Hi, I'd like us to do a telescopic ladder that also folds in the middle, so one ladder stands as an A-frame or opens out straight to lean on a wall. It's for people in flats and small houses who have no room for two ladders and take theirs about by car. Middle of the market, about 50,000 a year. It has to carry 150 kg, person and tools, on any rung in either form, and half as much again on one rung shouldn't leave a permanent bend. Straight, I want at least 3.8 m, leaned at the usual 75 degrees. As an A-frame it must stand up easily under a 2.4 m ceiling.

Packed, with everything still on it, it should go into a space 950 x 750 x 200 mm, and one person has to carry it, so 18 kg at most. EN 131 is the standard: rungs evenly spaced all the way up at 250 to 300 mm, at least 280 mm clear between the sides, treads at least 20 mm deep. One person opens and closes it without tools. Each step must hold by itself once it's out, also when the ladder is only partly extended. No catch should need more than 40 N. When a step closes it should take at least a second to come down, because people have fingers there. It'll live in garages and get used in wet gardens.

We're an aluminium ladder shop. We don't weld aluminium, and assembly is by hand at benches with small presses, so keep the fitting steps short.

# The design

## What the two forms ask of it

150 kg is 1,500 N on one rung; the proof load is 2,250 N.

- **Straight, at 75°.** Mid-span load gives 1,500 × cos 75° × 4.31 m / 4 = 418 Nm, or 209 Nm a stile. Sag and joint play raise this to an estimated 280 Nm, and to about 470 Nm at proof load.
- **A-frame on a slippery floor.** Each pair of feet takes 750 N, 612 mm out from the pivot: 459 Nm, or 230 Nm a hinge.

The straight form therefore sizes the hinge and the upper tubes.

## How many rungs, and how many slide

| Choice | Taken | Why the others lose |
|---|---|---|
| Rungs per half, 300 mm apart | 7: 4,310 mm straight, 2,106 mm as an A-frame | 6 gives 3,710 mm, too short. 8 stands 2,394 mm high, 6 mm under the ceiling |
| Rungs fixed on the base tube | 2, so five stages slide | 3 packs to 1,194 mm. With 1, a closed 430 mm tube would reach 165 mm below the floor |
| Holding the A-frame | Hinges that lock | A spreader relieves only the A-frame; the straight form still needs a 280 Nm hinge |
| Holding a stage | A sprung pin in each stile | A friction clamp at µ = 0.2 must press on a thin tube with 7.5 kN in all to hold 1,500 N, and someone must tighten it |

The pivot stands 150 mm above the top rung, so the step across the straight hinge is also 300 mm. It lies 36 mm off the tube axes. Folded, these are 72 mm apart and the 70.7 mm collars just pass.

## Six tubes inside each other

Outside diameters are 64, 60, 56, 52, 48 and 43 mm. Walls are 1.2 mm, but 1.7 mm in tube 48 and 2.4 mm in tube 43. This leaves 0.8 mm a side between tubes, filled by plastic guides, so aluminium never rubs on aluminium.

With the load on the rung at each joint, tubes 52, 48 and 43 see about 246, 268 and 279 Nm: 104, 97 and 95 MPa against 240 MPa yield. A 44 mm top tube with a 1.2 mm wall would reach about 280 MPa at proof load.

Extended tubes overlap by 130 mm. The top joint's side load is 268 Nm / 0.125 m = 2.1 kN, so the four upper caps carry a 7 mm sleeve that spreads it over the thin outer wall. Twenty-eight millimetres more overlap would put the lowest cap on the rear tube's plug.

## Locking and letting go

A 10 mm pin enters the inner tube by 7 mm, 6.5 mm at the top. Over one stile it carries 1,500 N: 19 MPa in shear and 1,500 / (10 × 1.2) = 125 MPa on the tube wall. The guide ring meets the collar's lip 2 mm past the lock, so the pins drop in before the stop.

Thumb sliders draw the pins back 8 mm against 11 to 19 N of spring. The cap under each tube is a piston, and air bleeds past a flat on it. On the upper stages its ramp eases the next lower pin back, but leaves 2 mm of entry, more than the 1.2 mm wall. At the top, 2.5 mm remains for a 1.7 mm wall.

## The hinge

Two inner shells form a notched disc between two outer shells. A 10 mm bolt on a lever drops into notches at 0, 32 and 180°, 31 mm from the pivot: 280 Nm / 0.031 m = 9 kN, or 180 MPa on the disc's 5 mm of steel. The notches follow the bolt's own arc, so load doesn't cam it out. A 90 mm liner backs the top tube under the rivets and peg.

## Joining without welds

Moulded collars join tubes to rungs. The lowest is held by two beads swaged out of the tube, because a screw would block the bore. The next five snap on, and the top one is pegged. Collars 3 to 7 also have a 21.2 mm skirt round the tube, which stands on the collar below when a stage is closed. It keeps closed rungs 25 mm apart, where plain collars would leave 3.8 mm for a finger. On a part-extended ladder it carries the climber: 1,500 N on 300 mm² is 5 MPa.

| Pieces | Material | Process | What it asks |
|---|---|---|---|
| Stile tubes, liner | 6061-T6 | Drawn, sawn, jig-drilled; stile tubes anodised | Bores held to 0.1 mm |
| Rungs, stabiliser | 6063-T6 | Extruded, sawn, drilled, anodised | Even walls; one rung section, ribbed on both faces |
| Collars, sliders, plugs | PA6-GF30 | Injection moulded | Cored walls, draft |
| Guide rings | PA6 | Injection moulded | Split, with room to swell |
| Damper caps, grip | PP | Injection moulded | Thin sealing lip on the caps |
| Hinge shells | S355 | Blanked, drawn, pierced, zinc plated | One thickness, 2.5 mm |
| Levers | S235 | Stamped, zinc plated | Bends clear of holes |
| Pins, pegs, pivots, bolts, washers | C10C | Cold formed, zinc plated | Plain round shapes |
| Springs | Stainless 304 | Coiled | Clear of solid |
| Feet, shoes | EPDM | Compression moulded | Undersize sockets, crowned soles |
| Foot plates | Galvanised DX51D | Blanked | A plain disc |
| Straps | Hook and loop tape | Cut | One width |

Screws, rivets, E-clips, bar bolts and nuts are bought.

## Putting it together

1. Rivet the shells over the lined top tubes; slide up and peg the top collars.
2. Fit collar, guide ring and cap to each sliding tube.
3. Swage the first collars, then nest the tubes one by one, adding spring, pin and clip after each.
4. Fit feet and plugs, join two stiles with their rungs, drive the screws and snap in the sliders.
5. Add stabiliser, shoes, grip and straps.
6. Bring the halves together; peen the pivots and lever bolts.

## Check against the brief

| Target | Verdict |
|---|---|
| 150 kg, either form | Metal pieces met by calculation: 104 MPa in the tubes, 119 MPa in a rung leaning 16° (152 Nm × (cos 16° / 1,440 mm³ + sin 16° / 2,370 mm³)), an estimated 175 MPa locally under a sleeve. Moulded collars to be load-tested |
| No set at 2,250 N | A-frame: **missed in the rungs**, at 1.5 × 119 = 178 MPa against about 170, so their walls must be thicker; other metal pieces met by calculation, moulded collars to be tested. **Straight: missed.** At 75° the rungs fare the same, and small spots yield in tube 52 and the outer shells. The three upper tubes and the hinge shells must be stronger, which adds weight |
| 3.8 m straight; 2.4 m ceiling | Met: 4,310 and 2,106 mm |
| Packed 950 × 750 × 200 mm | Met as modelled: 943 × 668 × 151 mm, with shoes and bar bolts. To be checked again with the stronger hinge, as the collars' skirts leave it 7 mm of length, and with thicker tubes, which set the folded halves further apart |
| 18 kg | About 15.8 kg as modelled, of which tubes 6.9 and rungs 2.4. Whether the stronger tubes, shells and rungs, longer stabiliser and stops inside the tubes fit into the 2.2 kg left is to be checked |
| EN 131 rung sizes | Met: 300 mm throughout, 332 mm clear, 42 mm treads |
| EN 131 as a whole | **Missed on base width**: it asks more than 668 mm of a leaning ladder this long. The stabiliser must be longer, with ends that slide in if it then passes 750 mm packed. **Strength isn't shown**, as by calculation it takes a set at 65° (first trade-off below): the stronger tubes and shells must be sized for it, then tested |
| Holds by itself, also part-extended | Met: two pins a stage, always through the wall they lock |
| One person, no tools | No tools needed. Handling by one person to be tested, as both hinge levers are held while the halves start to turn; if that fails, the levers need a hold-open catch |
| Catches up to 40 N | To be tested: sliders about 30 N with friction, hinge levers about 10 N |
| One second to close | **Missed in one case, without margin in the rest**: an estimated 1.0 to 1.3 s, but 0.65 s over a closed stage, whose empty lock hole vents air until the cap has passed it. The damper caps must bleed so little that the stretch below the hole alone takes a second; to be tested. Free fall takes 0.23 s |
| Wet gardens | To be tested; the metal pieces we make are anodised, zinc coated or stainless, except the hidden liners |
| No welding, short bench steps | No welds; bench time not costed |
| Middle price, 50,000 a year | Not costed |

Trade-offs I accept, the first and third only with the changes named there, the fourth only if one person proves able to handle it:

- The standard's strength test leans the ladder at 65° and loads it near one stile. As drawn it takes a set, and whether it holds isn't shown. Size the stronger tubes and shells for it: at 2,250 N an even share is 470 × cos 65° / cos 75° = 767 Nm a stile, or 260 MPa in tube 43 against 240 MPa yield, and the stile near the load takes more. The lock bolts, at 767 Nm / 0.031 m = 24.7 kN or more, must be checked too.
- Guides have 0.1 to 0.3 mm of play on the diameter and the damper lip 0.08 mm of squeeze. Raw extruded tube would jam or need a push.
- Closed rungs stand 25 mm apart, but at the stiles each skirt still comes down on the collar below and can catch a finger, so hands must stay off the tubes while closing. Stops inside the tubes in place of the skirts, and collars no higher than the rungs, must keep the collars 25 mm apart too. How such stops carry 1,500 N on a part-extended ladder has to be worked out, as the damper caps are only snapped into the tubes. The skirts shorten the stroke from 272 to 251 mm, so the quickest full close takes 1.1 × 251 / 272 = 1.0 s. Heavier tubes cut it further, which the slower damper caps must make good.
- The hinges have no hold-open catch. Both levers are held until the halves leave the notch.

## Too weak, too narrow and hard on fingers

The model that follows has none of these changes yet. Its release waits for all six: stronger tubes and shells, thicker rung walls, a longer stabiliser, lower collars, stops inside the tubes and slower damper caps.

design.py (build123d, millimetres) builds the pieces and their assembly, and ends with product, the parts list, where each made piece names the folder of its shop programs. Its other words: bodies: what moves as one, the first standing still; joins: how the copies of a body hold; joints: a tree, each at 0 in the pose drawn; stops: copies that meet at the end of a range; springs: their two ends; order: each copy with the way it comes from, and how far; show: about six seconds of the product at work; carries: the load of its use; yearly: how many are made in a year; spec: the ratings, loads, sizes and flows of such a product. Part 1 of 2:

FILE: design.py
"""Folding telescopic ladder, 2 x 7 rungs, standing as an A-frame."""
from math import asin, atan2, cos, degrees, hypot, radians, sin, sqrt, tan

from build123d import *


# Ladder
PITCH, WIDTH, APEX = 300, 405, 32
PIVOT_UP, PIVOT_IN = PITCH // 2, 36  # from the top rung's middle; opened straight, the step across the hinge is one pitch
LEG, REAR_LEG = 205, 188  # from the first rung down to all four soles, and to the rear tubes' ends, which stay off the floor as the shoes give
STAGES, RUNGS, LATCHED, HANDS = range(1, 6), range(1, 8), range(2, 7), (1, -1)

# Tubes
TUBE_SIZE, TOP_UNDER = (64, 60, 56, 52, 48, 44), 1  # the top tube is this much under its size, to run in a thicker tube
TUBE_WALL, THICK_WALLS, OVERLAP = 1.2, {4: 1.7, 5: 2.4}, 130  # the two stages next to the hinge bear the most bending
LOCK_HOLE, OVERTRAVEL, GUIDE_PLAY = 10.5, 2, 0.15  # a stage pulls out this far past its lock
RING_H, RING_T, RING_GAP, STUD_HOLE, STUD_L, STUD_ANGLE = 10, 0.7, 16, 8, 1, 150  # guide ring
BEAD_H, BEAD_W, BEAD_FLANK = 1.2, 8, 2.5  # swaged into the first rung's collars
LINER_D, LINER_WALL, LINER_L = 38, 2, 90

# Collars
COLLAR_H, COLLAR_WALL, LIP, SHOULDER, FLANGE = 28, 3.2, 3, 4.5, 3
STAND_H = 21.2  # skirt by which a sliding collar stands on the one below, to keep closed rungs 25 mm apart
SPIGOT_L, SPIGOT_WALL, SPIGOT_PLAY, WINDOW_L, BOSS_D, BOSS_L = 26.5, 3.2, 0.1, 23, 8.6, 10.5
TAB_UP, TAB_L, TAB_W, TAB_HOLE, TAB_SLIT, BARB = 4, 14.5, 5.8, 6, 1.2, 0.55
FLANGE_W, DRAFT = 25, 0.6  # the flange is this much wider than the tube's radius

# Rungs
RUNG_W, RUNG_H, RUNG_WALL, RUNG_R = 42, 23, 1.4, 2.5
RIBS, RIB_PITCH, RIB_W, RIB_H = 7, 5.4, 2.5, 0.6
SCREW_IN, SCREW_D, SCREW_HOLE, SCREW_PILOT, SHEET_PILOT = 11, 4.2, 4.5, 3.4, 3.2  # ISO 7049 ST4.2

# Latch
PIN_D, PIN_HOLE, PIN_L, PIN_ENTRY, PIN_TRAVEL = 10, 10.2, 58, 7, 8
CLIP_GROOVE, CLIP_D, CLIP_T = 8, 16, 1  # DIN 6799 8
SPRING_D, SPRING_WIRE = 13, 1
SLIDER_IN, SLIDER_L, SLIDER_W, SLIDER_T, SLIDER_PLAY = 35, 31, 15, 3, 0.2
THUMB_RIBS = ((-10, 4), (-6, 4.5), (-2, 5.5), (2, 7))  # place and height
STEM_L, STEM_W, SLOT_W = 12, 4, 4.5
PRONG_HOLE, PRONG_W, PRONG_L, PRONG_SLIT, PRONG_BARB, PRONG_TIP = 6, 3.6, 18, 1.6, 0.5, 3.5

# Damper cap
CAP_WALL, CAP_FLOOR, CAP_IN, CAP_BARB, CAP_BARB_UP = 2, 3, 13, 0.8, 9
SLEEVE_H, SLEEVE_T, SLEEVE_GRIP = 7, 0.7, 0.04
SKIRT_H, SKIRT_T, SKIRT_GRIP, RAMP_W, RAMP_H, RAMP_IN = 8, 0.8, 0.04, 4, 18, 6

# Hinge. A point is (toward the other half, up the stile) from the pivot.
PLATE, PLATE_PLAY, HEAD_R, LEAF_W, CORNER_DOWN, THROAT_DOWN, SHANK_DOWN, DRAW_R = 2.5, 0.2, 42, 60, 22, 60, 81, 2.5
RIVET_D, RIVETS_DOWN, LEAF_HOLE, LEAF_HOLE_DOWN = 6, (93, 123), 8, 43
TONGUE_W, TONGUE_R = 36, 2  # each shell runs on through the top collar
PIVOT_D, PIVOT_TAIL, DOME_D, DOME_H = 12, 10, 28, 4
DISC_R, BOLT_R, BOLT_ANGLE, BOLT_D, BOLT_TAIL, HOLE_PLAY, NOTCH_PLAY = 39, 31, 14, 10, 8, 0.2, 0.5
LEVER_AT, LEVER_SWING = Vector(-49, -16), 19
LEVER_W, LEVER_KNEE, LEVER_RISE, LEVER_END, LEVER_EYE = 16, 48, 24, 112, 9
LOCK_SPRING_D, LOCK_SPRING_WIRE, LOCK_SPRING_L, LOCK_WINDOW = 9, 0.8, 26, 7.4

# Stabiliser and feet
BAR_L, BAR_W, BAR_H, BAR_WALL, BAR_R, BAR_PLAY = 660, 25, 56, 1.5, 3, 0.15
BAR_BOLT_DOWN, BAR_BOLT_HOLE, BAR_BOLT_L = 16, 8.5, 75
SHOE_L, SHOE_WALL, SOLE_W, SOLE_R, SOLE_UP, SOLE_CORES = 50, 4, 60, 60, 10, 16
GROOVES, GROOVE_D, GROOVE_PITCH = 5, 3, 10
FOOT_W, FOOT_H, FOOT_SOLE, FOOT_CORNER, FOOT_R = 71, 42, 13, 24, 3
FOOT_GRIP, SHOE_GRIP = 3, 2  # the rubber's sockets are this much under size
FOOT_PLATE, FOOT_PLATE_D = 2, 63.5
PLUG_T = 2.5
PLUG_WALL, PLUG_BOSS, PLUG_GRIP = 3.5, 17, 0.04

# Grip and straps
GRIP_L, GRIP_W, GRIP_H, GRIP_WALL, GRIP_SCREWS = 160, 30, 12, 2.5, 132
LUG_X, LUG_W, LUG_T, LUG_H, LUG_HOLE = 50, 20, 3, 21, 4.2
STRAP_W, STRAP_T, STRAP_END = 25, 1.5, 9

# Worked out
UP, DOWN = (Align.CENTER, Align.CENTER, Align.MIN), (Align.CENTER, Align.CENTER, Align.MAX)
TUBE_D = (*TUBE_SIZE[:-1], TUBE_SIZE[-1] - TOP_UNDER)
TUBE_TOP = COLLAR_H / 2 - LIP  # above its rung's middle
TUBE_END = TUBE_TOP - OVERLAP  # from its lock hole
RING_UP = TUBE_TOP - OVERTRAVEL - RING_H / 2  # from the lock hole
STUD_WAYS = [Vector(1, 0).rotate(Axis.Z, s * STUD_ANGLE) for s in HANDS]
BEAD_UP = (COLLAR_H - BEAD_W) / 2
STROKE = PITCH - COLLAR_H - STAND_H
FRONT_LEG, BAR_DOWN = LEG - FOOT_SOLE - FOOT_PLATE, LEG - SOLE_R + SOLE_UP
SPIGOT_W, SPIGOT_H = (size - 2 * (RUNG_WALL + SPIGOT_PLAY) for size in (RUNG_W, RUNG_H))
WINDOW_W = SPIGOT_W - 2 * SPIGOT_WALL
PIVOT_Z = 6 * PITCH + PIVOT_UP
STEP = (TUBE_D[0] - TUBE_D[1]) / 2
PIN_NOSE = SHOULDER + STEP + PIN_ENTRY  # beyond the collar's shoulder
SHANK_D = TUBE_D[-1] + 2 * PLATE
SHANK_END, TONGUE_END = PIVOT_UP - COLLAR_H / 2 - 0.5, PIVOT_UP + COLLAR_H / 2 - 0.5
SHANK_HOLES = [(down, RIVET_D + HOLE_PLAY) for down in RIVETS_DOWN] + [(PIVOT_UP, PIN_HOLE)]  # below the pivot: two rivets and the peg
PEG_NOSE, PEG_TAIL = SHOULDER + SHANK_D - 0.5, SCREW_IN - SCREW_D / 2 - 0.1
FORK = PLATE + PLATE_PLAY  # half the gap between the outer shells
CHEEK = FORK + PLATE
LEVER_Z = CHEEK + 2 * PLATE_PLAY
BOLT_AT = Vector(0, -BOLT_R).rotate(Axis.Z, -BOLT_ANGLE)
BOLT_OUT = LEVER_AT + (BOLT_AT - LEVER_AT).rotate(Axis.Z, -LEVER_SWING)
BOLT_WAY = (BOLT_OUT - BOLT_AT).normalized()
SPRING_TIP = BOLT_AT + BOLT_WAY * BOLT_D / 2
SPRING_SEAT = SPRING_TIP + BOLT_WAY * LOCK_SPRING_L
STRAP_X, STRAP_DOWN = LUG_X + (LUG_T + STRAP_T) / 2, GRIP_H + LUG_H - 7
# A strap's middle line: its corners below the rivets, and the radius at each bend
LOOP_STRAP = ([(-STRAP_X, STRAP_END), (-STRAP_X, -20), (-76, -80), (-60, -160), (30, -208), (70, -175), (66, -122), (STRAP_X + STRAP_T, -88), (STRAP_X + STRAP_T, -40)], [40, 120, 90, 30, 40, 80, 40])
HOOK_STRAP = ([(STRAP_X, STRAP_END), (STRAP_X, -100), (-35, -116)], [20])


def seat_d(rung):
    """What a collar sits on: its tube, or at the top the hinge's shank."""
    return SHANK_D if rung == RUNGS[-1] else TUBE_D[max(rung - 2, 0)]


def tube_wall(stage):
    return THICK_WALLS.get(stage, TUBE_WALL)


def tube_top(stage):
    return PITCH + (PIVOT_UP - SHANK_DOWN if stage == STAGES[-1] else TUBE_TOP)


def shoulder(rung):
    """From the tube's axis to the rung's end."""
    return seat_d(rung) / 2 + SHOULDER


def rung_length(rung):
    return WIDTH - 2 * shoulder(rung)


def collar_holes():
    """Holes are (height, direction, diameter). A latch collar needs one for its pin and two for its snap tabs."""
    return [(PITCH, (1, 0, 0), PIN_HOLE)] + [(PITCH + TAB_UP, (0, s, 0), TAB_HOLE) for s in HANDS]


def shank_holes():
    return [(PITCH + PIVOT_UP - down, (s, 0, 0), d) for down, d in SHANK_HOLES for s in HANDS]


def base_holes(rear):
    return collar_holes() + [(-BAR_DOWN - BAR_BOLT_DOWN, (0, s, 0), BAR_BOLT_HOLE) for s in HANDS] * rear


def stage_holes(stage):
    cap = [(TUBE_END + CAP_BARB_UP, (s, 0, 0), TAB_HOLE) for s in HANDS]
    ring = [(RING_UP, to, STUD_HOLE) for to in STUD_WAYS]
    return [*cap, *ring, (0, (1, 0, 0), LOCK_HOLE)] + (shank_holes() if stage == STAGES[-1] else collar_holes())


def bead(r, z):
    """Four points of a bead about height z, upward."""
    return [(r, z - BEAD_W / 2), (r + BEAD_H, z - BEAD_W / 2 + BEAD_FLANK), (r + BEAD_H, z + BEAD_W / 2 - BEAD_FLANK), (r, z + BEAD_W / 2)]


def make_tube(d, wall, z0, z1, holes, beads=()):
    outside, inside = ([(r, z0), *[p for z in beads for p in bead(r, z)], (r, z1)] for r in (d / 2, d / 2 - wall))
    with BuildPart() as tube:
        with BuildSketch(Plane.XZ):
            Polygon(*outside, *inside[::-1], align=None)
        revolve(axis=Axis.Z)
        for z, way, size in holes:
            with Locations(Plane((0, 0, z), z_dir=way)):
                Cylinder(size / 2, d, align=UP, mode=Mode.SUBTRACT)
    return tube.part


def make_base_tube(rear, swaged=True):
    """Two beads, swaged outward into the first rung's collar, carry that rung all round and leave the bore free for the next tube."""
    with BuildPart() as tube:
        add(make_tube(TUBE_D[0], TUBE_WALL, -REAR_LEG if rear else -FRONT_LEG, tube_top(0), base_holes(rear), [-BEAD_UP, BEAD_UP] * swaged))
        if rear:
            with BuildSketch(Plane.YZ), Locations((0, -BAR_DOWN)):
                RectangleRounded(BAR_W + 2 * BAR_PLAY, BAR_H + 2 * BAR_PLAY, BAR_R + BAR_PLAY)
            extrude(amount=TUBE_D[0], both=True, mode=Mode.SUBTRACT)
    return tube.part


def make_sliding_tube(stage):
    return make_tube(TUBE_D[stage], tube_wall(stage), TUBE_END, tube_top(stage), stage_holes(stage))


def make_tube_liner():
    """Lines the top tube under the hinge's rivets and peg."""
    top = tube_top(STAGES[-1])
    return make_tube(LINER_D, LINER_WALL, top - LINER_L, top, shank_holes())


def make_guide_ring(stage):
    """Runs in the tube below, which keeps its studs in their holes; its square top edge stops against the collar's lip. The lock pin passes through its gap, also when damp has swollen the nylon."""
    r = TUBE_D[stage] / 2
    with BuildPart() as ring:
        with BuildSketch():
            Circle(r + RING_T)
            Circle(r, mode=Mode.SUBTRACT)
            with Locations((r, 0)):
                Rectangle(r, RING_GAP, mode=Mode.SUBTRACT)
        extrude(amount=RING_H / 2, both=True, taper=0.25)
        with Locations(*[Plane(to * (r - STUD_L), z_dir=to) for to in STUD_WAYS]):
            Cylinder(STUD_HOLE / 2 - 0.1, STUD_L + 0.2, align=UP)
    return ring.part


def cap_radii(stage):
    """Of the cap's land and of its skirt's rim."""
    bore = TUBE_D[stage - 1] / 2 - tube_wall(stage - 1)
    return bore - GUIDE_PLAY, bore + SKIRT_GRIP


def make_damper_cap(stage):
    """A piston in the tube below: its land guides, its thin skirt seals, and air bleeds past a flat that is flush with its own tube.
    Above the lightly loaded first stage the land runs on as a sleeve round the tube's end, to spread the joint's side load over the thin wall outside it.
    The ramp under the flat eases the next lower pin back to that tube and no further, so the pin stays through the wall that it locks."""
    r, (land, rim) = TUBE_D[stage] / 2, cap_radii(stage)
    bore, lean, tip = r - tube_wall(stage), CAP_IN * tan(radians(1)), r - RAMP_IN
    groove, slope = r - SLEEVE_GRIP, tan(radians(DRAFT))
    with BuildPart() as cap:
        add(turned([(0, -CAP_FLOOR), (land - SKIRT_T, -CAP_FLOOR), (rim - SKIRT_T, -SKIRT_H), (rim, -SKIRT_H), (land, -CAP_FLOOR), (land, 0), (bore, 0), (bore - CAP_IN * slope, CAP_IN),
                    (bore - CAP_WALL + lean, CAP_IN), (bore - CAP_WALL, 0), (0, 0)]))
        with BuildSketch(Plane.XZ):  # ramp
            Polygon((tip - 6, -1), (r, -1), (r, -SKIRT_H), (tip, -SKIRT_H - RAMP_H), (tip - 2.5, -SKIRT_H - RAMP_H), align=None)
        extrude(amount=RAMP_W / 2, both=True)
        draft(cap.faces().filter_by(Plane.XZ), Plane.XY.offset(-CAP_FLOOR), -1)
        with BuildSketch(Plane.XY.offset(-CAP_FLOOR)):  # wall behind the flat
            Circle(land - 0.2)
            with Locations((r - CAP_WALL, 0)):
                Rectangle(r, 2 * r, align=(Align.MIN, Align.CENTER), mode=Mode.INTERSECT)
        extrude(amount=CAP_FLOOR - SKIRT_H, taper=1)
        with Locations((r, 0)):  # flat
            Box(r, r, 2 * r, align=(Align.MIN, Align.CENTER, Align.CENTER), mode=Mode.SUBTRACT)
        if stage > STAGES[0]:  # sleeve, open at the barbs
            sleeve = turned([(groove + out + z * slope, z) for out, z in ((0, 0), (SLEEVE_T, 0), (SLEEVE_T, SLEEVE_H), (0, SLEEVE_H))])
            add(sleeve - Box(3 * r, RING_GAP, SLEEVE_H, align=UP, mode=Mode.PRIVATE))
        with PolarLocations(0, 2, start_angle=90):  # barbs for the tube's holes
            add(Pos(0, 2 * bore, CAP_BARB_UP + TAB_UP) * Rot(180, 0, 0) * make_barb(bore, CAP_BARB))
    return cap.part


def tab_slit():
    """The U that frees a collar's snap tab, seen along y."""
    with BuildSketch() as slit:
        for w, mode in ((TAB_W + 2 * TAB_SLIT, Mode.ADD), (TAB_W, Mode.SUBTRACT)):
            with Locations((0, TAB_UP)):
                Circle(w / 2, mode=mode)
                Rectangle(w, TAB_L, align=(Align.CENTER, Align.MAX), mode=mode)
    return slit.sketch


def make_barb(r, high):
    """Round, to suit the tube's hole, with a ramp below."""
    with BuildPart(mode=Mode.PRIVATE) as barb:
        with BuildSketch(Plane.YZ):
            Polygon((r + 0.4, TAB_UP - TAB_W / 2), (r + 1, TAB_UP - TAB_W / 2), (r + 1, TAB_UP + TAB_W / 2), (r - high, TAB_UP + TAB_W / 2), (r - high, TAB_UP), align=None)
        extrude(amount=TAB_W / 2, both=True)
        with Locations(Plane.XZ.shift_origin((0, 0, TAB_UP))):
            Cylinder(TAB_W / 2, 3 * r, mode=Mode.INTERSECT)
    return barb.part


def barb_windows(r):
    """Notches in the lip, through which the mould forms the barbs' tops."""
    with BuildPart(mode=Mode.PRIVATE) as windows:
        with BuildSketch(Plane.XY.offset(TAB_UP)), PolarLocations(r + 0.25, 2, start_angle=90):
            Rectangle(STEP + 1, TAB_HOLE + 1, align=(Align.MAX, Align.CENTER))
        extrude(amount=COLLAR_H, taper=-DRAFT)
    return windows.part


def collar_bore(rung):
    """Its half section, upward: under a lip that guides and stops the next tube, with seats for two beads, or plain round the hinge's shank."""
    r, half, slope = seat_d(rung) / 2, COLLAR_H / 2, tan(radians(DRAFT))
    if rung in LATCHED:
        lip = TUBE_D[rung - 1] / 2 + GUIDE_PLAY
        return [(r + (half + TUBE_TOP) * slope, -half), (r, TUBE_TOP), (lip, TUBE_TOP), (lip, half)]
    if rung == RUNGS[0]:
        (_, root), (crest, top), *_ = bead(r, BEAD_UP)
        upper = [(r, 0), (r + 0.1, root), (crest, top), (crest + 0.1, half)]
    else:
        upper = [(r + GUIDE_PLAY, 0), (r + GUIDE_PLAY + half * slope, half)]
    return [(x, -z) for x, z in upper[:0:-1]] + upper


def make_collar(rung):
    """One shape for left and right; the spigot points along +x. Collar 1 is swaged on, 2 to 6 snap on a tube's top, and 7 is pegged."""
    r, x0, half, slope = seat_d(rung) / 2, shoulder(rung), COLLAR_H / 2, tan(radians(DRAFT))
    outer, inward = r + COLLAR_WALL + half * slope, (Align.MIN, Align.CENTER)
    with BuildPart() as collar:
        with BuildSketch() as ring:  # ring, neck and flange
            Circle(outer)
            Rectangle(x0, SPIGOT_W, align=inward)
            with Locations((x0 - FLANGE, 0)):
                Rectangle(FLANGE, r + FLANGE_W, align=inward)
            chamfer(ring.vertices().filter_by(lambda v: v.X > 1 and abs(v.Y) > 1), 0.8)
        extrude(amount=half)
        draft(collar.faces().sort_by(Axis.Z)[1:-1], Plane.XY, DRAFT)
        mirror(about=Plane.XY)
        with BuildSketch(), Locations((x0 - 1, 0)):  # spigot
            Rectangle(SPIGOT_L + 1, SPIGOT_W, align=inward)
        extrude(amount=SPIGOT_H / 2, both=True, taper=DRAFT)
        with BuildSketch(), Locations((x0, 0)):  # window for the spring
            Rectangle(WINDOW_L, WINDOW_W, align=inward)
        extrude(amount=half, both=True, taper=-DRAFT, mode=Mode.SUBTRACT)
        with BuildSketch(Plane.XY.offset(-half)):  # the neck is cored from below, either side of the clip's seat
            Rectangle(x0 + 1, WINDOW_W, align=inward)
            Circle(outer + 0.1, mode=Mode.SUBTRACT)
            Rectangle(x0 + 1, CLIP_D, align=inward, mode=Mode.SUBTRACT)
        extrude(amount=COLLAR_H - LIP, taper=DRAFT, mode=Mode.SUBTRACT)
        with BuildSketch(*[Plane.XZ.offset(s * (SPIGOT_W - BOSS_L - 1) / 2) for s in HANDS]), Locations((x0 + SCREW_IN, 0)):  # screw bosses
            RegularPolygon(BOSS_D / 2, 6, major_radius=False)
        extrude(amount=(BOSS_L - 1) / 2, both=True)
        with Locations(Plane.XZ.shift_origin((x0 + SCREW_IN, 0, 0))):
            Cylinder(SCREW_PILOT / 2, RUNG_W, mode=Mode.SUBTRACT)
        add(turned([(0, -half), *collar_bore(rung), (0, half)]), mode=Mode.SUBTRACT)
        if rung > RUNGS[0]:
            with Locations(Plane.YZ):
                Cylinder(PIN_HOLE / 2, x0 + SPIGOT_L + 1, align=UP, mode=Mode.SUBTRACT)
        if rung in LATCHED:  # snap tabs
            add(barb_windows(r), mode=Mode.SUBTRACT)
            with PolarLocations(0, 2):
                add(make_barb(r, BARB))
            with BuildSketch(Plane.XZ):
                add(tab_slit())
            extrude(amount=2 * outer, both=True, mode=Mode.SUBTRACT)
        if rung > RUNGS[1]:  # skirt that stands on the collar below
            lean, top, foot = (STAND_H + 1) * slope, 1 - half, -half - STAND_H
            add(turned([(r + 0.5, top), (r + COLLAR_WALL - 0.2, top), (r + COLLAR_WALL - 0.2 - lean, foot), (r + 0.5 + lean, foot)]))
    return collar.part


def rung_section():
    """Ribbed above and below: opened straight, the upper half is upside down."""
    with BuildSketch() as section:
        RectangleRounded(RUNG_W, RUNG_H, RUNG_R)
        with Locations((0, RUNG_H / 2)), GridLocations(RIB_PITCH, 0, RIBS, 1):
            Trapezoid(RIB_W, RIB_H, 55, align=(Align.CENTER, Align.MIN))
        mirror(about=Plane.XZ)
        RectangleRounded(RUNG_W - 2 * RUNG_WALL, RUNG_H - 2 * RUNG_WALL, 0.4, mode=Mode.SUBTRACT)
    return section.sketch


def slider_slot(rung):
    """The middle and length of the slot whose inner end stops the slider."""
    return rung_length(rung) / 2 - SLIDER_IN - PIN_TRAVEL / 2 + 0.25, STEM_L + PIN_TRAVEL + 0.5


def make_rung(rung, grip=False):
    length = rung_length(rung)
    with BuildPart() as part:
        with BuildSketch(Plane.YZ):
            add(rung_section())
        extrude(amount=length / 2, both=True)
        with BuildSketch(Plane.XZ):
            with GridLocations(length - 2 * SCREW_IN, 0, 2, 1):
                Circle(SCREW_HOLE / 2)
            if rung in LATCHED:
                middle, slot = slider_slot(rung)
                with GridLocations(2 * middle, 0, 2, 1):
                    SlotOverall(slot, SLOT_W)
        extrude(amount=RUNG_W, mode=Mode.SUBTRACT)
        if grip:
            with GridLocations(GRIP_SCREWS, 0, 2, 1):
                Cylinder(SHEET_PILOT / 2, RUNG_H, align=DOWN, mode=Mode.SUBTRACT)
    return part.part


def turned(points):
    """A round piece from its half section, (radius, height)."""
    with BuildPart(mode=Mode.PRIVATE) as part:
        with BuildSketch(Plane.XZ):
            Polygon(*points, align=None)
        revolve(axis=Axis.Z)
    return part.part


def pin_profile():
    r, tail = PIN_D / 2, PIN_L - PIN_NOSE
    return [(0, -PIN_NOSE), (r - 0.3, -PIN_NOSE), (r, 0.3 - PIN_NOSE), (r, tail - 0.5), (r - 0.5, tail), (0, tail)]

def make_lock_pin():
    """Along z, with the clip's groove at 0."""
    with BuildPart() as pin:
        add(turned(pin_profile()))
        with BuildSketch():
            Circle(PIN_D)
            Circle(CLIP_GROOVE / 2, mode=Mode.SUBTRACT)
        extrude(amount=CLIP_T + 0.05, mode=Mode.SUBTRACT)
        with Locations(Plane.YZ.shift_origin((0, 0, SLIDER_IN))):
            Cylinder(PRONG_HOLE / 2, 2 * PIN_D, mode=Mode.SUBTRACT)
    return pin.part


def peg_profile():
    r = PIN_D / 2
    return [(0, -PEG_NOSE), (r - 0.5, -PEG_NOSE), (r, 0.5 - PEG_NOSE), (r, PEG_TAIL - 0.5), (r - 0.5, PEG_TAIL), (0, PEG_TAIL)]


def make_rung_peg():
    """Passes through the top collar's neck and right across both hinge shells, tube and liner; the rung's screw shuts it in."""
    return turned(peg_profile())


def make_spring(d, wire, length):
    with BuildPart() as spring:
        Cylinder(d / 2, length, align=UP)
        Cylinder(d / 2 - wire, length, align=UP, mode=Mode.SUBTRACT)
    return spring.part

def make_slider():
    """z = 0 lies over the rung's face; the thumb pushes toward +x. Two barbed prongs pass through the lock pin and catch behind it."""
    stem, r = RUNG_W / 2 + SLIDER_PLAY - PIN_D / 2, PRONG_HOLE / 2
    catch = -stem - PIN_D - 0.1
    tip = catch - PRONG_TIP
    with BuildPart() as slider:
        with BuildSketch():
            RectangleRounded(SLIDER_L, SLIDER_W, 3)
        extrude(amount=SLIDER_T, taper=3)
        for x, high in THUMB_RIBS:
            with BuildSketch(Plane.XY.offset(SLIDER_T)), Locations((x, 0)):
                Rectangle(3, SLIDER_W - 2)
            extrude(amount=high - SLIDER_T, taper=8)
        with BuildSketch():
            SlotOverall(STEM_L, STEM_W)
        extrude(amount=-stem, taper=0.5)
        stud = turned([(0, -stem), (r - 0.05, -stem), (r - 0.05, catch), (r + PRONG_BARB, catch), (r + PRONG_BARB, catch - 0.5), (r - 0.6, tip), (0, tip)])
        add(stud & Box(STEM_L, PRONG_W, -tip, align=DOWN, mode=Mode.PRIVATE))
        with Locations((0, 0, tip)):
            Box(PRONG_SLIT, STEM_W, PRONG_L, align=UP, mode=Mode.SUBTRACT)
    return slider.part


def shell_form(lift, grow):
    """All that lies under a shell's inner face (grow = 0) or outer face (grow = PLATE): a flat, and a trough round the tube with a domed end."""
    reach = 170
    with BuildPart(mode=Mode.PRIVATE) as form:
        with BuildSketch(Plane.XZ) as half:
            with Locations((0, -10)):
                Rectangle(reach, 10 + lift + grow, align=Align.MIN)
            Circle(TUBE_D[-1] / 2 + grow)
            with Locations((0, -10)):
                Rectangle(reach, reach, align=Align.MIN, mode=Mode.INTERSECT)
            fillet(half.vertices().filter_by(lambda v: 0 < v.X < reach - 1 and v.Y > -9 and abs(v.Y - lift - grow) < 1e-4), DRAW_R + PLATE - grow)
        revolve(axis=Axis.Z, revolution_arc=180)
        extrude(half.sketch.faces() + mirror(half.sketch, Plane.YZ, mode=Mode.PRIVATE).faces(), amount=TONGUE_END - SHANK_DOWN + 30, dir=(0, -1, 0))
    return form.part.moved(Pos(-PIVOT_IN, -SHANK_DOWN))


def bolt_track(play):
    """The way of the lock bolt as the lever swings."""
    arm = BOLT_AT - LEVER_AT
    with BuildSketch(mode=Mode.PRIVATE) as track:
        with BuildLine(mode=Mode.PRIVATE) as way:
            CenterArc(LEVER_AT, arm.length, degrees(atan2(arm.Y, arm.X)) - LEVER_SWING, LEVER_SWING)
        SlotArc(way.edge(), BOLT_D + play)
    return track.sketch


def tangent(point, side):
    """Where a line from the point touches the hinge's head."""
    return (Vector(point).normalized() * HEAD_R).rotate(Axis.Z, side * (90 - degrees(asin(HEAD_R / hypot(*point)))))


def shell_outline(outer):
    back, front, end = -PIVOT_IN - LEAF_W / 2, -PIVOT_IN + LEAF_W / 2, -SHANK_END
    corner, throat = (back, -CORNER_DOWN), (front, -THROAT_DOWN)
    with BuildSketch(mode=Mode.PRIVATE) as outline:
        Circle(HEAD_R)
        Polygon(tangent(corner, -1), corner, (back, end), (front, end), *([throat, tangent(throat, 1)] if outer else [(front, 0)]), align=None)
        fillet(outline.vertices().filter_by(lambda v: abs(v.X - back) < 1e-4 and v.Y > end + 1), 12)
        fillet(outline.vertices().filter_by(lambda v: abs(v.X - front) < 1e-4 and v.Y > end + 1), 8)
        with Locations((-PIVOT_IN, end)):  # tongue
            Rectangle(TONGUE_W, TONGUE_END - SHANK_END, align=(Align.CENTER, Align.MAX))
        fillet(outline.vertices().filter_by(lambda v: back + 1 < v.X < front - 1 and v.Y < end + 1), TONGUE_R)
        if not outer:  # notches for folded, A-frame and straight; the bolt rides on the lower rim between them, whose ends stop the hinge
            first = Vector(-BOLT_OUT.X, BOLT_OUT.Y)
            with BuildSketch(mode=Mode.SUBTRACT):
                Circle(2 * HEAD_R)
                Circle(DISC_R, mode=Mode.SUBTRACT)
                with Locations(Rot(0, 0, degrees(atan2(first.Y, first.X)))):
                    Rectangle(5 * HEAD_R, 3 * HEAD_R, align=(Align.CENTER, Align.MIN), mode=Mode.INTERSECT)
            with Locations(*[Rot(0, 0, angle) for angle in (0, APEX, 180)]):
                add(bolt_track(NOTCH_PLAY).mirror(Plane.YZ), mode=Mode.SUBTRACT)
    return outline.sketch


def shell_holes(outer):
    with BuildSketch(mode=Mode.PRIVATE) as holes:
        Circle((PIVOT_D + HOLE_PLAY) / 2)
        for down, d in SHANK_HOLES + [(LEAF_HOLE_DOWN, LEAF_HOLE)] * outer:
            with Locations((-PIVOT_IN, -down)):
                Circle(d / 2)
        if outer:  # lever pivot, and the bolt's slot, which runs on as a window that holds the spring
            with Locations(LEVER_AT):
                Circle((BOLT_D + HOLE_PLAY) / 2)
            add(bolt_track(HOLE_PLAY))
            with Locations(SPRING_SEAT):
                RectangleRounded(LOCK_SPRING_L, LOCK_WINDOW, 1, rotation=degrees(atan2(BOLT_WAY.Y, BOLT_WAY.X)), align=(Align.MAX, Align.CENTER))
    return holes.sketch


def handed(shape, hand):
    return shape if hand > 0 else shape.mirror(Plane.YZ)


def make_shell(outer, hand):
    with BuildPart() as shell:
        add(shell_form(FORK * outer, PLATE))
        add(shell_form(FORK * outer, 0), mode=Mode.SUBTRACT)
        extrude(shell_outline(outer), amount=TUBE_D[-1], both=True, mode=Mode.INTERSECT)
        extrude(shell_holes(outer), amount=TUBE_D[-1], both=True, mode=Mode.SUBTRACT)
    return handed(shell.part, hand)


def lever_head():
    with BuildSketch(mode=Mode.PRIVATE) as head:
        SlotArc(Edge.make_line(LEVER_AT, BOLT_AT), 2 * LEVER_EYE)
        with Locations(LEVER_AT):
            Rectangle(LEVER_W, LEVER_KNEE + LEVER_AT.Y - 2 * PLATE, align=(Align.CENTER, Align.MAX))
        fillet(head.vertices().sort_by_distance(LEVER_AT + (LEVER_W / 2, -LEVER_EYE))[0], 3)
    return head.sketch


def make_lever(hand):
    """Its handle is cranked clear of the shell's trough."""
    with BuildPart() as lever:
        with BuildSketch(Plane.YZ.offset(LEVER_AT.X)):
            with BuildLine():
                FilletPolyline((LEVER_AT.Y, PLATE / 2), (-LEVER_KNEE, PLATE / 2), (-LEVER_KNEE, PLATE / 2 + LEVER_RISE), (-LEVER_END, PLATE / 2 + LEVER_RISE), radius=1.5 * PLATE)
            trace(line_width=PLATE)
        extrude(amount=LEVER_W / 2, both=True)
        fillet(lever.edges().filter_by(Axis.Z).group_by(Axis.Y)[0], 6)
        extrude(lever_head(), amount=PLATE, dir=(0, 0, 1))
        with Locations(LEVER_AT, BOLT_AT):
            Hole((BOLT_TAIL + 0.1) / 2)
    return handed(lever.part, hand)


def make_dome(d, high, rim=1):
    with BuildPart(mode=Mode.PRIVATE) as dome:
        with BuildSketch(Plane.XZ):
            with BuildLine():
                Polyline((0, high), (0, 0), (d / 2, 0), (d / 2, rim))
                TangentArc((0, high), (d / 2, rim), tangent=(1, 0))
            make_face()
        revolve(axis=Axis.Z)
    return dome.part


def make_shoulder_rivet(head_d, head_h, d, tail_d, grip):
    """From the hinge's outer face through its shells; its tail is peened over the piece on the inner face."""
    with BuildPart() as rivet:
        with Locations(Pos(0, 0, -CHEEK - 0.1) * Rot(180, 0, 0)):
            add(make_dome(head_d, head_h))
        with Locations((0, 0, -CHEEK - 0.1)):
            Cylinder(d / 2, CHEEK + 0.1 + grip[0], align=UP)
        Cylinder(tail_d / 2, grip[1], align=UP)
        with Locations((0, 0, grip[1])):
            add(make_dome(1.4 * tail_d, 2, 0.6))
    return rivet.part


PIVOT_RIVET = (DOME_D, DOME_H + 1, PIVOT_D, PIVOT_TAIL, (CHEEK + 0.1, CHEEK + 0.1 + DOME_H - 1))
LEVER_RIVET = (14, 2.5, BOLT_D, BOLT_TAIL, (LEVER_Z, LEVER_Z + PLATE))


def washer_profile():
    r, hole = DOME_D / 2, (PIVOT_TAIL + 0.2) / 2
    return [(hole, 0), (r, 0), (r, 1.5), (r - 2, 2.4), (r - 5, DOME_H - 1), (hole, DOME_H - 1)]


def make_pivot_washer():
    return turned(washer_profile())


def make_stabiliser():
    with BuildPart() as bar:
        with BuildSketch(Plane.YZ):
            RectangleRounded(BAR_W, BAR_H, BAR_R)
            RectangleRounded(BAR_W - 2 * BAR_WALL, BAR_H - 2 * BAR_WALL, BAR_R - BAR_WALL, mode=Mode.SUBTRACT)
        extrude(amount=BAR_L / 2, both=True)
        with Locations(Plane.XZ.shift_origin((0, 0, -BAR_BOLT_DOWN))), GridLocations(WIDTH, 0, 2, 1):
            Hole(BAR_BOLT_HOLE / 2)
    return bar.part


def tread():
    """Grooves across a sole, about the centre of its crown."""
    arc = degrees((GROOVES - 1) * GROOVE_PITCH / SOLE_R)
    with BuildSketch(mode=Mode.PRIVATE) as grooves:
        with PolarLocations(SOLE_R, GROOVES, -90 - arc / 2, arc, endpoint=True):
            Circle(GROOVE_D / 2)
    return grooves.sketch


def make_shoe():
    """The bar enters along -z and ends at z = 0; y is up."""
    w, top, deep = BAR_W / 2 + SHOE_WALL, BAR_H / 2 + SHOE_WALL, SHOE_L - SHOE_WALL
    toe = SOLE_UP - sqrt(SOLE_R**2 - (SOLE_W / 2) ** 2)
    with BuildPart() as shoe:
        with BuildSketch(Plane.XY.offset(-SHOE_WALL)) as side:
            with BuildLine():
                Polyline((SOLE_W / 2, toe), (SOLE_W / 2, toe + 7), (w, toe + 24), (w, top), (-w, top), (-w, toe + 24), (-SOLE_W / 2, toe + 7), (-SOLE_W / 2, toe))
                ThreePointArc((-SOLE_W / 2, toe), (0, SOLE_UP - SOLE_R), (SOLE_W / 2, toe))
            make_face()
            fillet(side.vertices(), 3)
            with Locations((0, SOLE_UP)):
                add(tread(), mode=Mode.SUBTRACT)
        extrude(amount=SHOE_L)
        with BuildSketch():
            RectangleRounded(BAR_W - SHOE_GRIP, BAR_H - SHOE_GRIP, BAR_R)
            with Locations((0, -top - 5.5)), GridLocations(SOLE_CORES, 0, 3, 1):  # cored sole
                RectangleRounded(SOLE_CORES - SHOE_WALL, 10, 3)
        extrude(amount=deep, mode=Mode.SUBTRACT)
    return shoe.part


def make_foot():
    """Its socket ends at z = 0. The sole is crowned like a shoe's, so that it stands on its tread upright or leaning."""
    with BuildPart() as foot:
        with BuildSketch(Plane.XY.offset(FOOT_H - FOOT_SOLE)):
            RectangleRounded(FOOT_W, FOOT_W, FOOT_CORNER)
        extrude(amount=-FOOT_H - 1)
        chamfer(foot.edges().group_by(Axis.Z)[-1], 1.5)
        crown = Plane.YZ.shift_origin((0, 0, SOLE_R - FOOT_SOLE))
        with Locations(crown):
            Cylinder(SOLE_R, 2 * FOOT_W, mode=Mode.INTERSECT)
        fillet(foot.faces().sort_by(Axis.Z)[0].edges(), FOOT_R)
        extrude(crown * tread(), amount=FOOT_W, both=True, mode=Mode.SUBTRACT)
        Cylinder((TUBE_D[0] - FOOT_GRIP) / 2, FOOT_H, align=UP, mode=Mode.SUBTRACT)
    return foot.part


def make_foot_plate():
    """Keeps the tube's end from cutting through the sole."""
    with BuildPart() as plate:
        Cylinder(FOOT_PLATE_D / 2, FOOT_PLATE, align=UP)
    return plate.part


def plug_window():
    """The half of the bar's way through a plug that lies toward +x."""
    low, high = BAR_DOWN - REAR_LEG + 0.5, BAR_H / 2 + BAR_PLAY
    with BuildPart(mode=Mode.PRIVATE) as window:
        with BuildSketch(Plane.YZ), Locations(((low + high) / 2, 0)):
            Rectangle(high - low, BAR_W + 2 * BAR_PLAY)
        extrude(amount=TUBE_D[0], taper=-DRAFT)
    return window.part


def make_tube_plug():
    """About the bar's middle; y is up the tube and z along the bolt. Its roof shuts the damper's air off from the bar's windows,
    and its cheeks and bosses fill the tube on both sides of the bar, so that the bolt clamps solid."""
    r, end, roof = TUBE_D[0] / 2, BAR_DOWN - REAR_LEG, BAR_H / 2 + BAR_PLAY
    fit, low, top = r - TUBE_WALL + PLUG_GRIP, end - PLUG_T, roof + PLUG_WALL
    with BuildPart() as plug:
        with BuildSketch():
            Polygon((0, low), (r - 0.5, low), (r, end), (fit, end), (fit, top - 0.8), (fit - 0.5, top), (0, top), align=None)
        revolve(axis=Axis.Y)
        with BuildSketch(), Locations((0, (low + top) / 2)):  # draft on both ends
            Rectangle(3 * r, top - low)
        extrude(amount=r + 1, both=True, taper=DRAFT, mode=Mode.INTERSECT)
        with BuildSketch(Plane.XY.offset(BAR_W / 2 + PLUG_WALL)):  # pockets, either side of a rib and the boss
            with Locations((0, (end + 0.5 + roof) / 2)):
                Rectangle(2 * r, roof - end - 0.5)
                Rectangle(PLUG_WALL, 3 * r, mode=Mode.SUBTRACT)
            with Locations((0, -BAR_BOLT_DOWN)):
                Circle(PLUG_BOSS / 2, mode=Mode.SUBTRACT)
        pockets = extrude(amount=r / 2, taper=-DRAFT, mode=Mode.PRIVATE)
        add([pockets, pockets.mirror(Plane.XY), plug_window(), plug_window().mirror(Plane.YZ)], mode=Mode.SUBTRACT)
        with Locations(*[Plane((0, -BAR_BOLT_DOWN, 0), z_dir=(0, 0, s)) for s in HANDS]):
            Cone(BAR_BOLT_HOLE / 2, BAR_BOLT_HOLE / 2 + 0.5, r, align=UP, mode=Mode.SUBTRACT)
    return plug.part


def make_grip():
    """Hangs from z = 0, the rung's underside."""
    with BuildPart() as grip:
        with BuildSketch():
            RectangleRounded(GRIP_L, GRIP_W, 10)
        extrude(amount=-GRIP_H, taper=3)
        fillet(grip.edges().group_by(Axis.Z)[0], 4)
        with BuildSketch():
            RectangleRounded(GRIP_L - 2 * GRIP_WALL, GRIP_W - 2 * GRIP_WALL, 10 - GRIP_WALL)
        hollow = extrude(amount=GRIP_WALL - GRIP_H, taper=3, mode=Mode.PRIVATE)
        add(hollow.fillet(1.5, hollow.edges().group_by(Axis.Z)[0]), mode=Mode.SUBTRACT)
        with GridLocations(GRIP_SCREWS, 0, 2, 1):  # wells for the screws
            Cone(7.2, 6.8, GRIP_H - 1, align=DOWN)
            Cylinder(SCREW_HOLE / 2, GRIP_H, align=DOWN, mode=Mode.SUBTRACT)
            with Locations((0, 0, -GRIP_WALL)):
                Cone(5, 4.7, GRIP_H - GRIP_WALL, align=DOWN, mode=Mode.SUBTRACT)
        with BuildSketch(Plane.XY.offset(-GRIP_H)), GridLocations(2 * LUG_X, 0, 2, 1):  # lugs for the straps
            SlotOverall(LUG_W, LUG_T + 0.2, rotation=90)
        extrude(amount=-LUG_H, taper=DRAFT)
        with Locations(Plane.YZ.shift_origin((0, 0, -STRAP_DOWN))):
            Hole(LUG_HOLE / 2, GRIP_L)
    return grip.part


def make_strap(corners, radii):
    with BuildPart() as strap:
        with BuildSketch(Plane.XZ):
            with BuildLine():
                FilletPolyline(*corners, radius=radii)
            trace(line_width=STRAP_T)
        extrude(amount=STRAP_W / 2, both=True)
        with Locations(Plane.YZ):
            Hole(LUG_HOLE / 2, GRIP_L)
    return strap.part


# Bought parts
def make_clip():
    with BuildPart() as clip:
        with BuildSketch():
            Circle(CLIP_D / 2)
            Circle(CLIP_GROOVE / 2, mode=Mode.SUBTRACT)
            Rectangle(CLIP_D, 7, align=(Align.MIN, Align.CENTER), mode=Mode.SUBTRACT)
        extrude(amount=CLIP_T)
    return clip.part


def make_tapping_screw(length):
    with BuildPart() as screw:
        add(turned([(0, -length), (0.4, -length), (SCREW_D / 2, 3.4 - length), (SCREW_D / 2, 0), (4, 0), (4, 2), (2.6, 3.5), (0, 3.5)]))
        with Locations((0, 0, 1.5)):
            for turn in (0, 90):
                Box(4.4, 1, 3, rotation=(0, 0, turn), align=UP, mode=Mode.SUBTRACT)
    return screw.part


def make_rivet(d, grip):
    with BuildPart() as rivet:
        Cylinder(d / 2, grip, align=DOWN)
        with Locations(Pos(), Pos(0, 0, -grip) * Rot(180, 0, 0)):
            add(make_dome(1.75 * d, 0.6 * d, 0.1))
    return rivet.part


def make_bar_bolt():
    with BuildPart() as bolt:
        add(make_dome(14, 4.8, 0.7))
        Cylinder(4, BAR_BOLT_L, align=DOWN)
        with BuildSketch(Plane.XY.offset(1.6)):
            RegularPolygon(2.5, 6, major_radius=False)
        extrude(amount=4, mode=Mode.SUBTRACT)
    return bolt.part


def make_bar_nut():
    with BuildPart() as nut:
        with BuildSketch():
            RegularPolygon(6.5, 6, major_radius=False)
        extrude(amount=6.8)
        Cylinder(5.7, 9.2, align=UP)
        Hole(4)
    return nut.part


# Places. A half's frame: x along the rungs, -y its climbing face, z up the stiles from the first rung.
LEAN = radians(APEX / 2)
HEIGHT = SOLE_R + (PIVOT_Z + LEG - SOLE_R) * cos(LEAN) - PIVOT_IN * sin(LEAN)  # of the pivot
FRONT = Pos(0, 0, HEIGHT) * Rot(-APEX / 2, 0, 0) * Pos(0, -PIVOT_IN, -PIVOT_Z)
REAR = Rot(0, 0, 180) * FRONT
HALVES = (FRONT, REAR)
STILES = [(half, hand) for half in HALVES for hand in HANDS]
LATCHES = [(rung, half, hand) for rung in LATCHED for half, hand in STILES]


def level(rung):
    return (rung - 1) * PITCH


def at_collar(rung, half, hand):
    return half * Pos(-hand * WIDTH / 2, 0, level(rung)) * Rot(0, 0, 90 - 90 * hand)


def at_pin(rung, half, hand):
    """On the collar's shoulder, z along the pin into the rung."""
    return at_collar(rung, half, hand) * Plane.YZ.offset(shoulder(rung)).location


def at_face(rung, half, hand, inward, proud=0):
    """On the rung's climbing face, x toward its middle."""
    return half * Plane((hand * (inward - rung_length(rung) / 2), -RUNG_W / 2 - proud, level(rung)), (hand, 0, 0), (0, -1, 0)).location


def at_hinge(half, side, hand):
    """On the pivot, in the middle of the hinge on that side; z points along hand * x."""
    return half * Plane((-side * WIDTH / 2, PIVOT_IN, PIVOT_Z), (0, hand, 0), (hand, 0, 0)).location


def on_hinge(side, point):
    return at_hinge(REAR, side, side) * Pos(side * point.X, point.Y)


GRIP_AT = FRONT * Pos(0, 0, PITCH - RUNG_H / 2 - RIB_H)
STRAPS_AT = Pos((GRIP_AT * Pos(0, 0, -STRAP_DOWN)).position)
BAR_AT = REAR * Pos(0, 0, -BAR_DOWN)
BAR_BOLTS = [BAR_AT * Pos(s * WIDTH / 2, 0, -BAR_BOLT_DOWN) * Rot(-90, 0, 0) for s in HANDS]

if __name__ == "__main__":
    tube = {s: make_sliding_tube(s) for s in STAGES}
    cap = {s: make_damper_cap(s) for s in STAGES}
    ring = {s: make_guide_ring(s) for s in STAGES}
    collar = {r: make_collar(r) for r in RUNGS}
    rung = {r: make_rung(r) for r in RUNGS}
    shell = {(outer, hand): make_shell(outer, hand) for outer in (False, True) for hand in HANDS}
    front_tube, rear_tube, pin, clip, slider, peg = make_base_tube(False), make_base_tube(True), make_lock_pin(), make_clip(), make_slider(), make_rung_peg()
    pin_spring = make_spring(SPRING_D, SPRING_WIRE, WINDOW_L - CLIP_T)
    lock_spring = make_spring(LOCK_SPRING_D, LOCK_SPRING_WIRE, LOCK_SPRING_L)
    pivot, washer, lever_rivet = make_shoulder_rivet(*PIVOT_RIVET), make_pivot_washer(), make_shoulder_rivet(*LEVER_RIVET)
    screw, long_screw, shank_rivet, strap_rivet = make_tapping_screw(13), make_tapping_screw(38), make_rivet(RIVET_D, SHANK_D), make_rivet(4, LUG_T + STRAP_T)
    liner, shoe, foot, foot_plate, plug, bolt, nut = make_tube_liner(), make_shoe(), make_foot(), make_foot_plate(), make_tube_plug(), make_bar_bolt(), make_bar_nut()

    def tubes(s):
        return [at_collar(s + 1, *stile) * tube[s] for stile in STILES]

    def caps(s):
        return [at_collar(s + 1, *stile) * Pos(0, 0, TUBE_END) * cap[s] for stile in STILES]

    def rings(s):
        return [at_collar(s + 1, *stile) * Pos(0, 0, RING_UP) * ring[s] for stile in STILES]

    def collars(r):
        return [at_collar(r, *stile) * collar[r] for stile in STILES]

    def rungs(r):
        return [half * Pos(0, 0, level(r)) * rung[r] for half in HALVES]

    assembly = Compound(children=[
        *[at_collar(1, FRONT, hand) * front_tube for hand in HANDS],  # Front base tube
        *[at_collar(1, REAR, hand) * rear_tube for hand in HANDS],  # Rear base tube
        *tubes(1),  # Sliding tube 60
        *tubes(2),  # Sliding tube 56
        *tubes(3),  # Sliding tube 52
        *tubes(4),  # Sliding tube 48
        *tubes(5),  # Sliding tube 44
        *caps(1),  # Damper cap 60
        *caps(2),  # Damper cap 56
        *caps(3),  # Damper cap 52
        *caps(4),  # Damper cap 48
        *caps(5),  # Damper cap 44
        *rings(1),  # Guide ring 60
        *rings(2),  # Guide ring 56
        *rings(3),  # Guide ring 52
        *rings(4),  # Guide ring 48
        *rings(5),  # Guide ring 44
        *[at_collar(6, *stile) * liner for stile in STILES],  # Tube liner
        *collars(1),  # Collar 1

        *collars(2),  # Collar 2
        *collars(3),  # Collar 3
        *collars(4),  # Collar 4
        *collars(5),  # Collar 5
        *collars(6),  # Collar 6
        *collars(7),  # Collar 7
        *rungs(1),  # Rung 1
        FRONT * Pos(0, 0, PITCH) * make_rung(2, grip=True),  # Grip rung-1
        REAR * Pos(0, 0, PITCH) * rung[2],  # Rung 2-1
        *rungs(3),  # Rung 3
        *rungs(4),  # Rung 4
        *rungs(5),  # Rung 5
        *rungs(6),  # Rung 6
        *rungs(7),  # Rung 7
        *[at_pin(*latch) * pin for latch in LATCHES],  # Lock pin
        *[at_pin(*latch) * Rot(0, 0, -90) * clip for latch in LATCHES],  # Pin clip
        *[at_pin(*latch) * Pos(0, 0, CLIP_T) * pin_spring for latch in LATCHES],  # Pin spring
        *[at_face(*latch, SLIDER_IN, SLIDER_PLAY) * slider for latch in LATCHES],  # Slider
        *[at_face(*latch, SCREW_IN) * screw for latch in LATCHES],  # Rung screw

        *[at_face(1, *stile, SCREW_IN) * screw for stile in STILES],  # Rung screw
        *[at_pin(7, *stile) * peg for stile in STILES],  # Rung peg
        *[at_face(7, *stile, SCREW_IN) * long_screw for stile in STILES],  # Peg screw
        *[at_hinge(FRONT, side, 1) * shell[False, 1] for side in HANDS],  # Inner shell right
        *[at_hinge(FRONT, side, -1) * shell[False, -1] for side in HANDS],  # Inner shell left
        *[at_hinge(REAR, side, 1) * shell[True, 1] for side in HANDS],  # Outer shell right
        *[at_hinge(REAR, side, -1) * shell[True, -1] for side in HANDS],  # Outer shell left
        *[at_hinge(half, side, 1) * Pos(-PIVOT_IN, -down, SHANK_D / 2) * shank_rivet for half, side in STILES for down in RIVETS_DOWN],  # Shank rivet
        *[at_hinge(REAR, side, side) * pivot for side in HANDS],  # Pivot rivet
        *[at_hinge(REAR, side, side) * Pos(0, 0, CHEEK + 0.1) * washer for side in HANDS],  # Pivot washer
        at_hinge(REAR, 1, 1) * Pos(0, 0, LEVER_Z) * make_lever(1),  # Release lever right-1
        at_hinge(REAR, -1, -1) * Pos(0, 0, LEVER_Z) * make_lever(-1),  # Release lever left-1
        *[on_hinge(side, point) * lever_rivet for point in (BOLT_AT, LEVER_AT) for side in HANDS],  # Lock bolt
        *[on_hinge(side, SPRING_TIP) * Plane((0, 0, 0), z_dir=(side * BOLT_WAY.X, BOLT_WAY.Y, 0)).location * lock_spring for side in HANDS],  # Lock spring
        BAR_AT * make_stabiliser(),  # Stabiliser-1
        *[BAR_AT * Plane((-s * BAR_L / 2, 0, 0), (0, s, 0), (s, 0, 0)).location * shoe for s in HANDS],  # Shoe
        *[place * Pos(0, 0, TUBE_D[0] / 2) * bolt for place in BAR_BOLTS],  # Bar bolt
        *[place * Rot(180, 0, 0) * Pos(0, 0, TUBE_D[0] / 2) * nut for place in BAR_BOLTS],  # Bar nut
        *[at_collar(1, REAR, hand) * Pos(0, 0, -BAR_DOWN) * Rot(90, 0, 0) * plug for hand in HANDS],  # Tube plug
        *[at_collar(1, FRONT, hand) * Pos(0, 0, FOOT_SOLE - LEG) * foot for hand in HANDS],  # Foot
        *[at_collar(1, FRONT, hand) * Pos(0, 0, FOOT_SOLE - LEG) * foot_plate for hand in HANDS],  # Foot plate
        GRIP_AT * make_grip(),  # Grip-1
        *[GRIP_AT * Pos(s * GRIP_SCREWS / 2, 0, -GRIP_WALL) * Rot(180, 0, 0) * screw for s in HANDS],  # Rung screw
        STRAPS_AT * make_strap(*LOOP_STRAP),  # Loop strap-1
        STRAPS_AT * make_strap(*HOOK_STRAP),  # Hook strap-1
        *[STRAPS_AT * Rot(0, -90 * s, 0) * Pos(0, 0, STRAP_X + STRAP_T / 2) * strap_rivet for s in HANDS],  # Strap rivet
    ])


# The product. Copies of a stile's pieces count 1, 2 on the front half and 3, 4 on the rear.
def made(material, finish, *names, **more):
    return {name: {"folder": name.lower().replace(" ", "_"), "material": material, "finish": finish, **more} for name in names}


def point(place, *offset):
    return list((place * Pos(*offset or (0, 0, 0))).position)


def way(place, *direction):
    return list((place * Pos(*direction)).position - place.position)


def tube_name(stage, k):
    return f"Sliding tube {TUBE_SIZE[stage]}-{k}" if stage else f"{'Front' if k < 3 else 'Rear'} base tube-{2 - k % 2}"


def rung_name(r, h):
    return ("Grip rung-1", "Rung 2-1")[h] if r == 2 else f"Rung {r}-{h + 1}"


def latch_no(stage, k):
    return 4 * (stage - 1) + k


def body(stage, h):
    return f"{('front', 'rear')[h]} {f'stage {stage}' if stage else 'base'}"


def stop(joint, at, *between):
    return {"joint": joint, "at": at, "between": between}


def put(names, direction=None, travel=0, **more):
    return {"put": [names] if isinstance(names, str) else names, **({"from": direction, "travel": travel} if direction else {}), **more}


bodies = {body(s, h): [] for h in (0, 1) for s in range(6)}
joins, joints, stops, springs = [], [], [], []
RIGHT, LEFT = [1, 0, 0], [-1, 0, 0]


def hinge_leaf(k):
    """Riveted on a top tube at the bench; the top collar is then slid up over the shells' tongues and pegged."""
    (half, hand), h = STILES[k - 1], (k - 1) // 2
    liner, collar, peg, rivets = f"Tube liner-{k}", f"Collar 7-{k}", f"Rung peg-{k}", [f"Shank rivet-{2 * k - 1}", f"Shank rivet-{2 * k}"]
    bodies[body(5, h)] += [tube_name(5, k), liner, collar, peg, f"Peg screw-{k}", *rivets]
    right, left = (f"{('Inner', 'Outer')[h]} shell {word}-{k - 2 * h}" for word in ("right", "left"))
    joins.extend([rivet, shell, "stake"] for rivet in rivets for shell in (right, left))
    shells = [put(right, LEFT, 25), put(f"Lock spring-{k - 2}", RIGHT, 15), put(left, RIGHT, 25)] if h else [put(right, RIGHT, 25), put(left, LEFT, 25)]
    return [put(liner, way(half, 0, 0, 1), LINER_L + 1), *shells, put(rivets, RIGHT, 55),
            put(collar, way(half, 0, 0, -1), PITCH + OVERLAP + 5), put(peg, way(half, hand, 0, 0), PEG_NOSE + SPIGOT_L + 1)]


def stile(k):
    """Swages the first collar on and nests the tubes. A latch collar is slid up the inner tube before its guide ring and cap go on."""
    (half, hand), h = STILES[k - 1], (k - 1) // 2
    up, down, inward = way(half, 0, 0, 1), way(half, 0, 0, -1), way(half, hand, 0, 0)
    bodies[body(0, h)] += [f"Collar 1-{k}", f"Rung screw-{len(LATCHES) + k}"]
    joins.append([tube_name(0, k), f"Collar 1-{k}", "crimp"])
    steps = [put(tube_name(0, k)), put(f"Collar 1-{k}", up, PITCH + COLLAR_H)]
    for s in STAGES:
        n, outer, inner, place = latch_no(s, k), tube_name(s - 1, k), tube_name(s, k), at_pin(s + 1, half, hand)
        latch, collar, ring, damper = f"latch {n}", f"Collar {s + 1}-{k}", f"Guide ring {TUBE_SIZE[s]}-{k}", f"Damper cap {TUBE_SIZE[s]}-{k}"
        bodies[body(s - 1, h)] += [outer, collar, f"Pin spring-{n}", f"Rung screw-{n}"]
        bodies[body(s, h)] += [ring, damper]
        bodies[latch] = [f"Lock pin-{n}", f"Pin clip-{n}", f"Slider-{n}"]
        joins.extend([*pieces, "snap"] for pieces in ((collar, outer), (ring, inner), (damper, inner), (f"Slider-{n}", f"Lock pin-{n}"), (f"Pin clip-{n}", f"Lock pin-{n}")))
        joints.append({"name": latch, "type": "slide", "on": body(s - 1, h), "moves": latch, "at": point(place), "axis": inward, "range": [0, PIN_TRAVEL]})
        stops.extend([stop(latch, 0, f"Pin clip-{n}", collar), stop(latch, PIN_TRAVEL, f"Slider-{n}", rung_name(s + 1, h))])
        springs.append({"copy": f"Pin spring-{n}", "from": [latch, point(place, 0, 0, CLIP_T)], "to": [body(s - 1, h), point(place, 0, 0, WINDOW_L)]})
        leaf = hinge_leaf(k) if s == STAGES[-1] else []
        steps += [{"group": f"capped tube {n}", "steps": [put(inner), *leaf, put(collar, down, OVERLAP + 5), put(ring, down, OVERLAP), put(damper, down, CAP_IN + 1)]},
                  put(f"@capped tube {n}", up, OVERLAP + SKIRT_H + RAMP_H + 1), put(f"Pin spring-{n}", up, 20), put(f"Lock pin-{n}", inward, 42), put(f"Pin clip-{n}", up, 20)]
    if h:
        steps.append(put(f"Tube plug-{k - 2}", down, 75))
    else:
        steps += [{"group": f"foot {k}", "steps": [put(f"Foot-{k}"), put(f"Foot plate-{k}", up, FOOT_H)]}, put(f"@foot {k}", down, FOOT_H)]
    return {"group": f"stile {k}", "steps": steps}
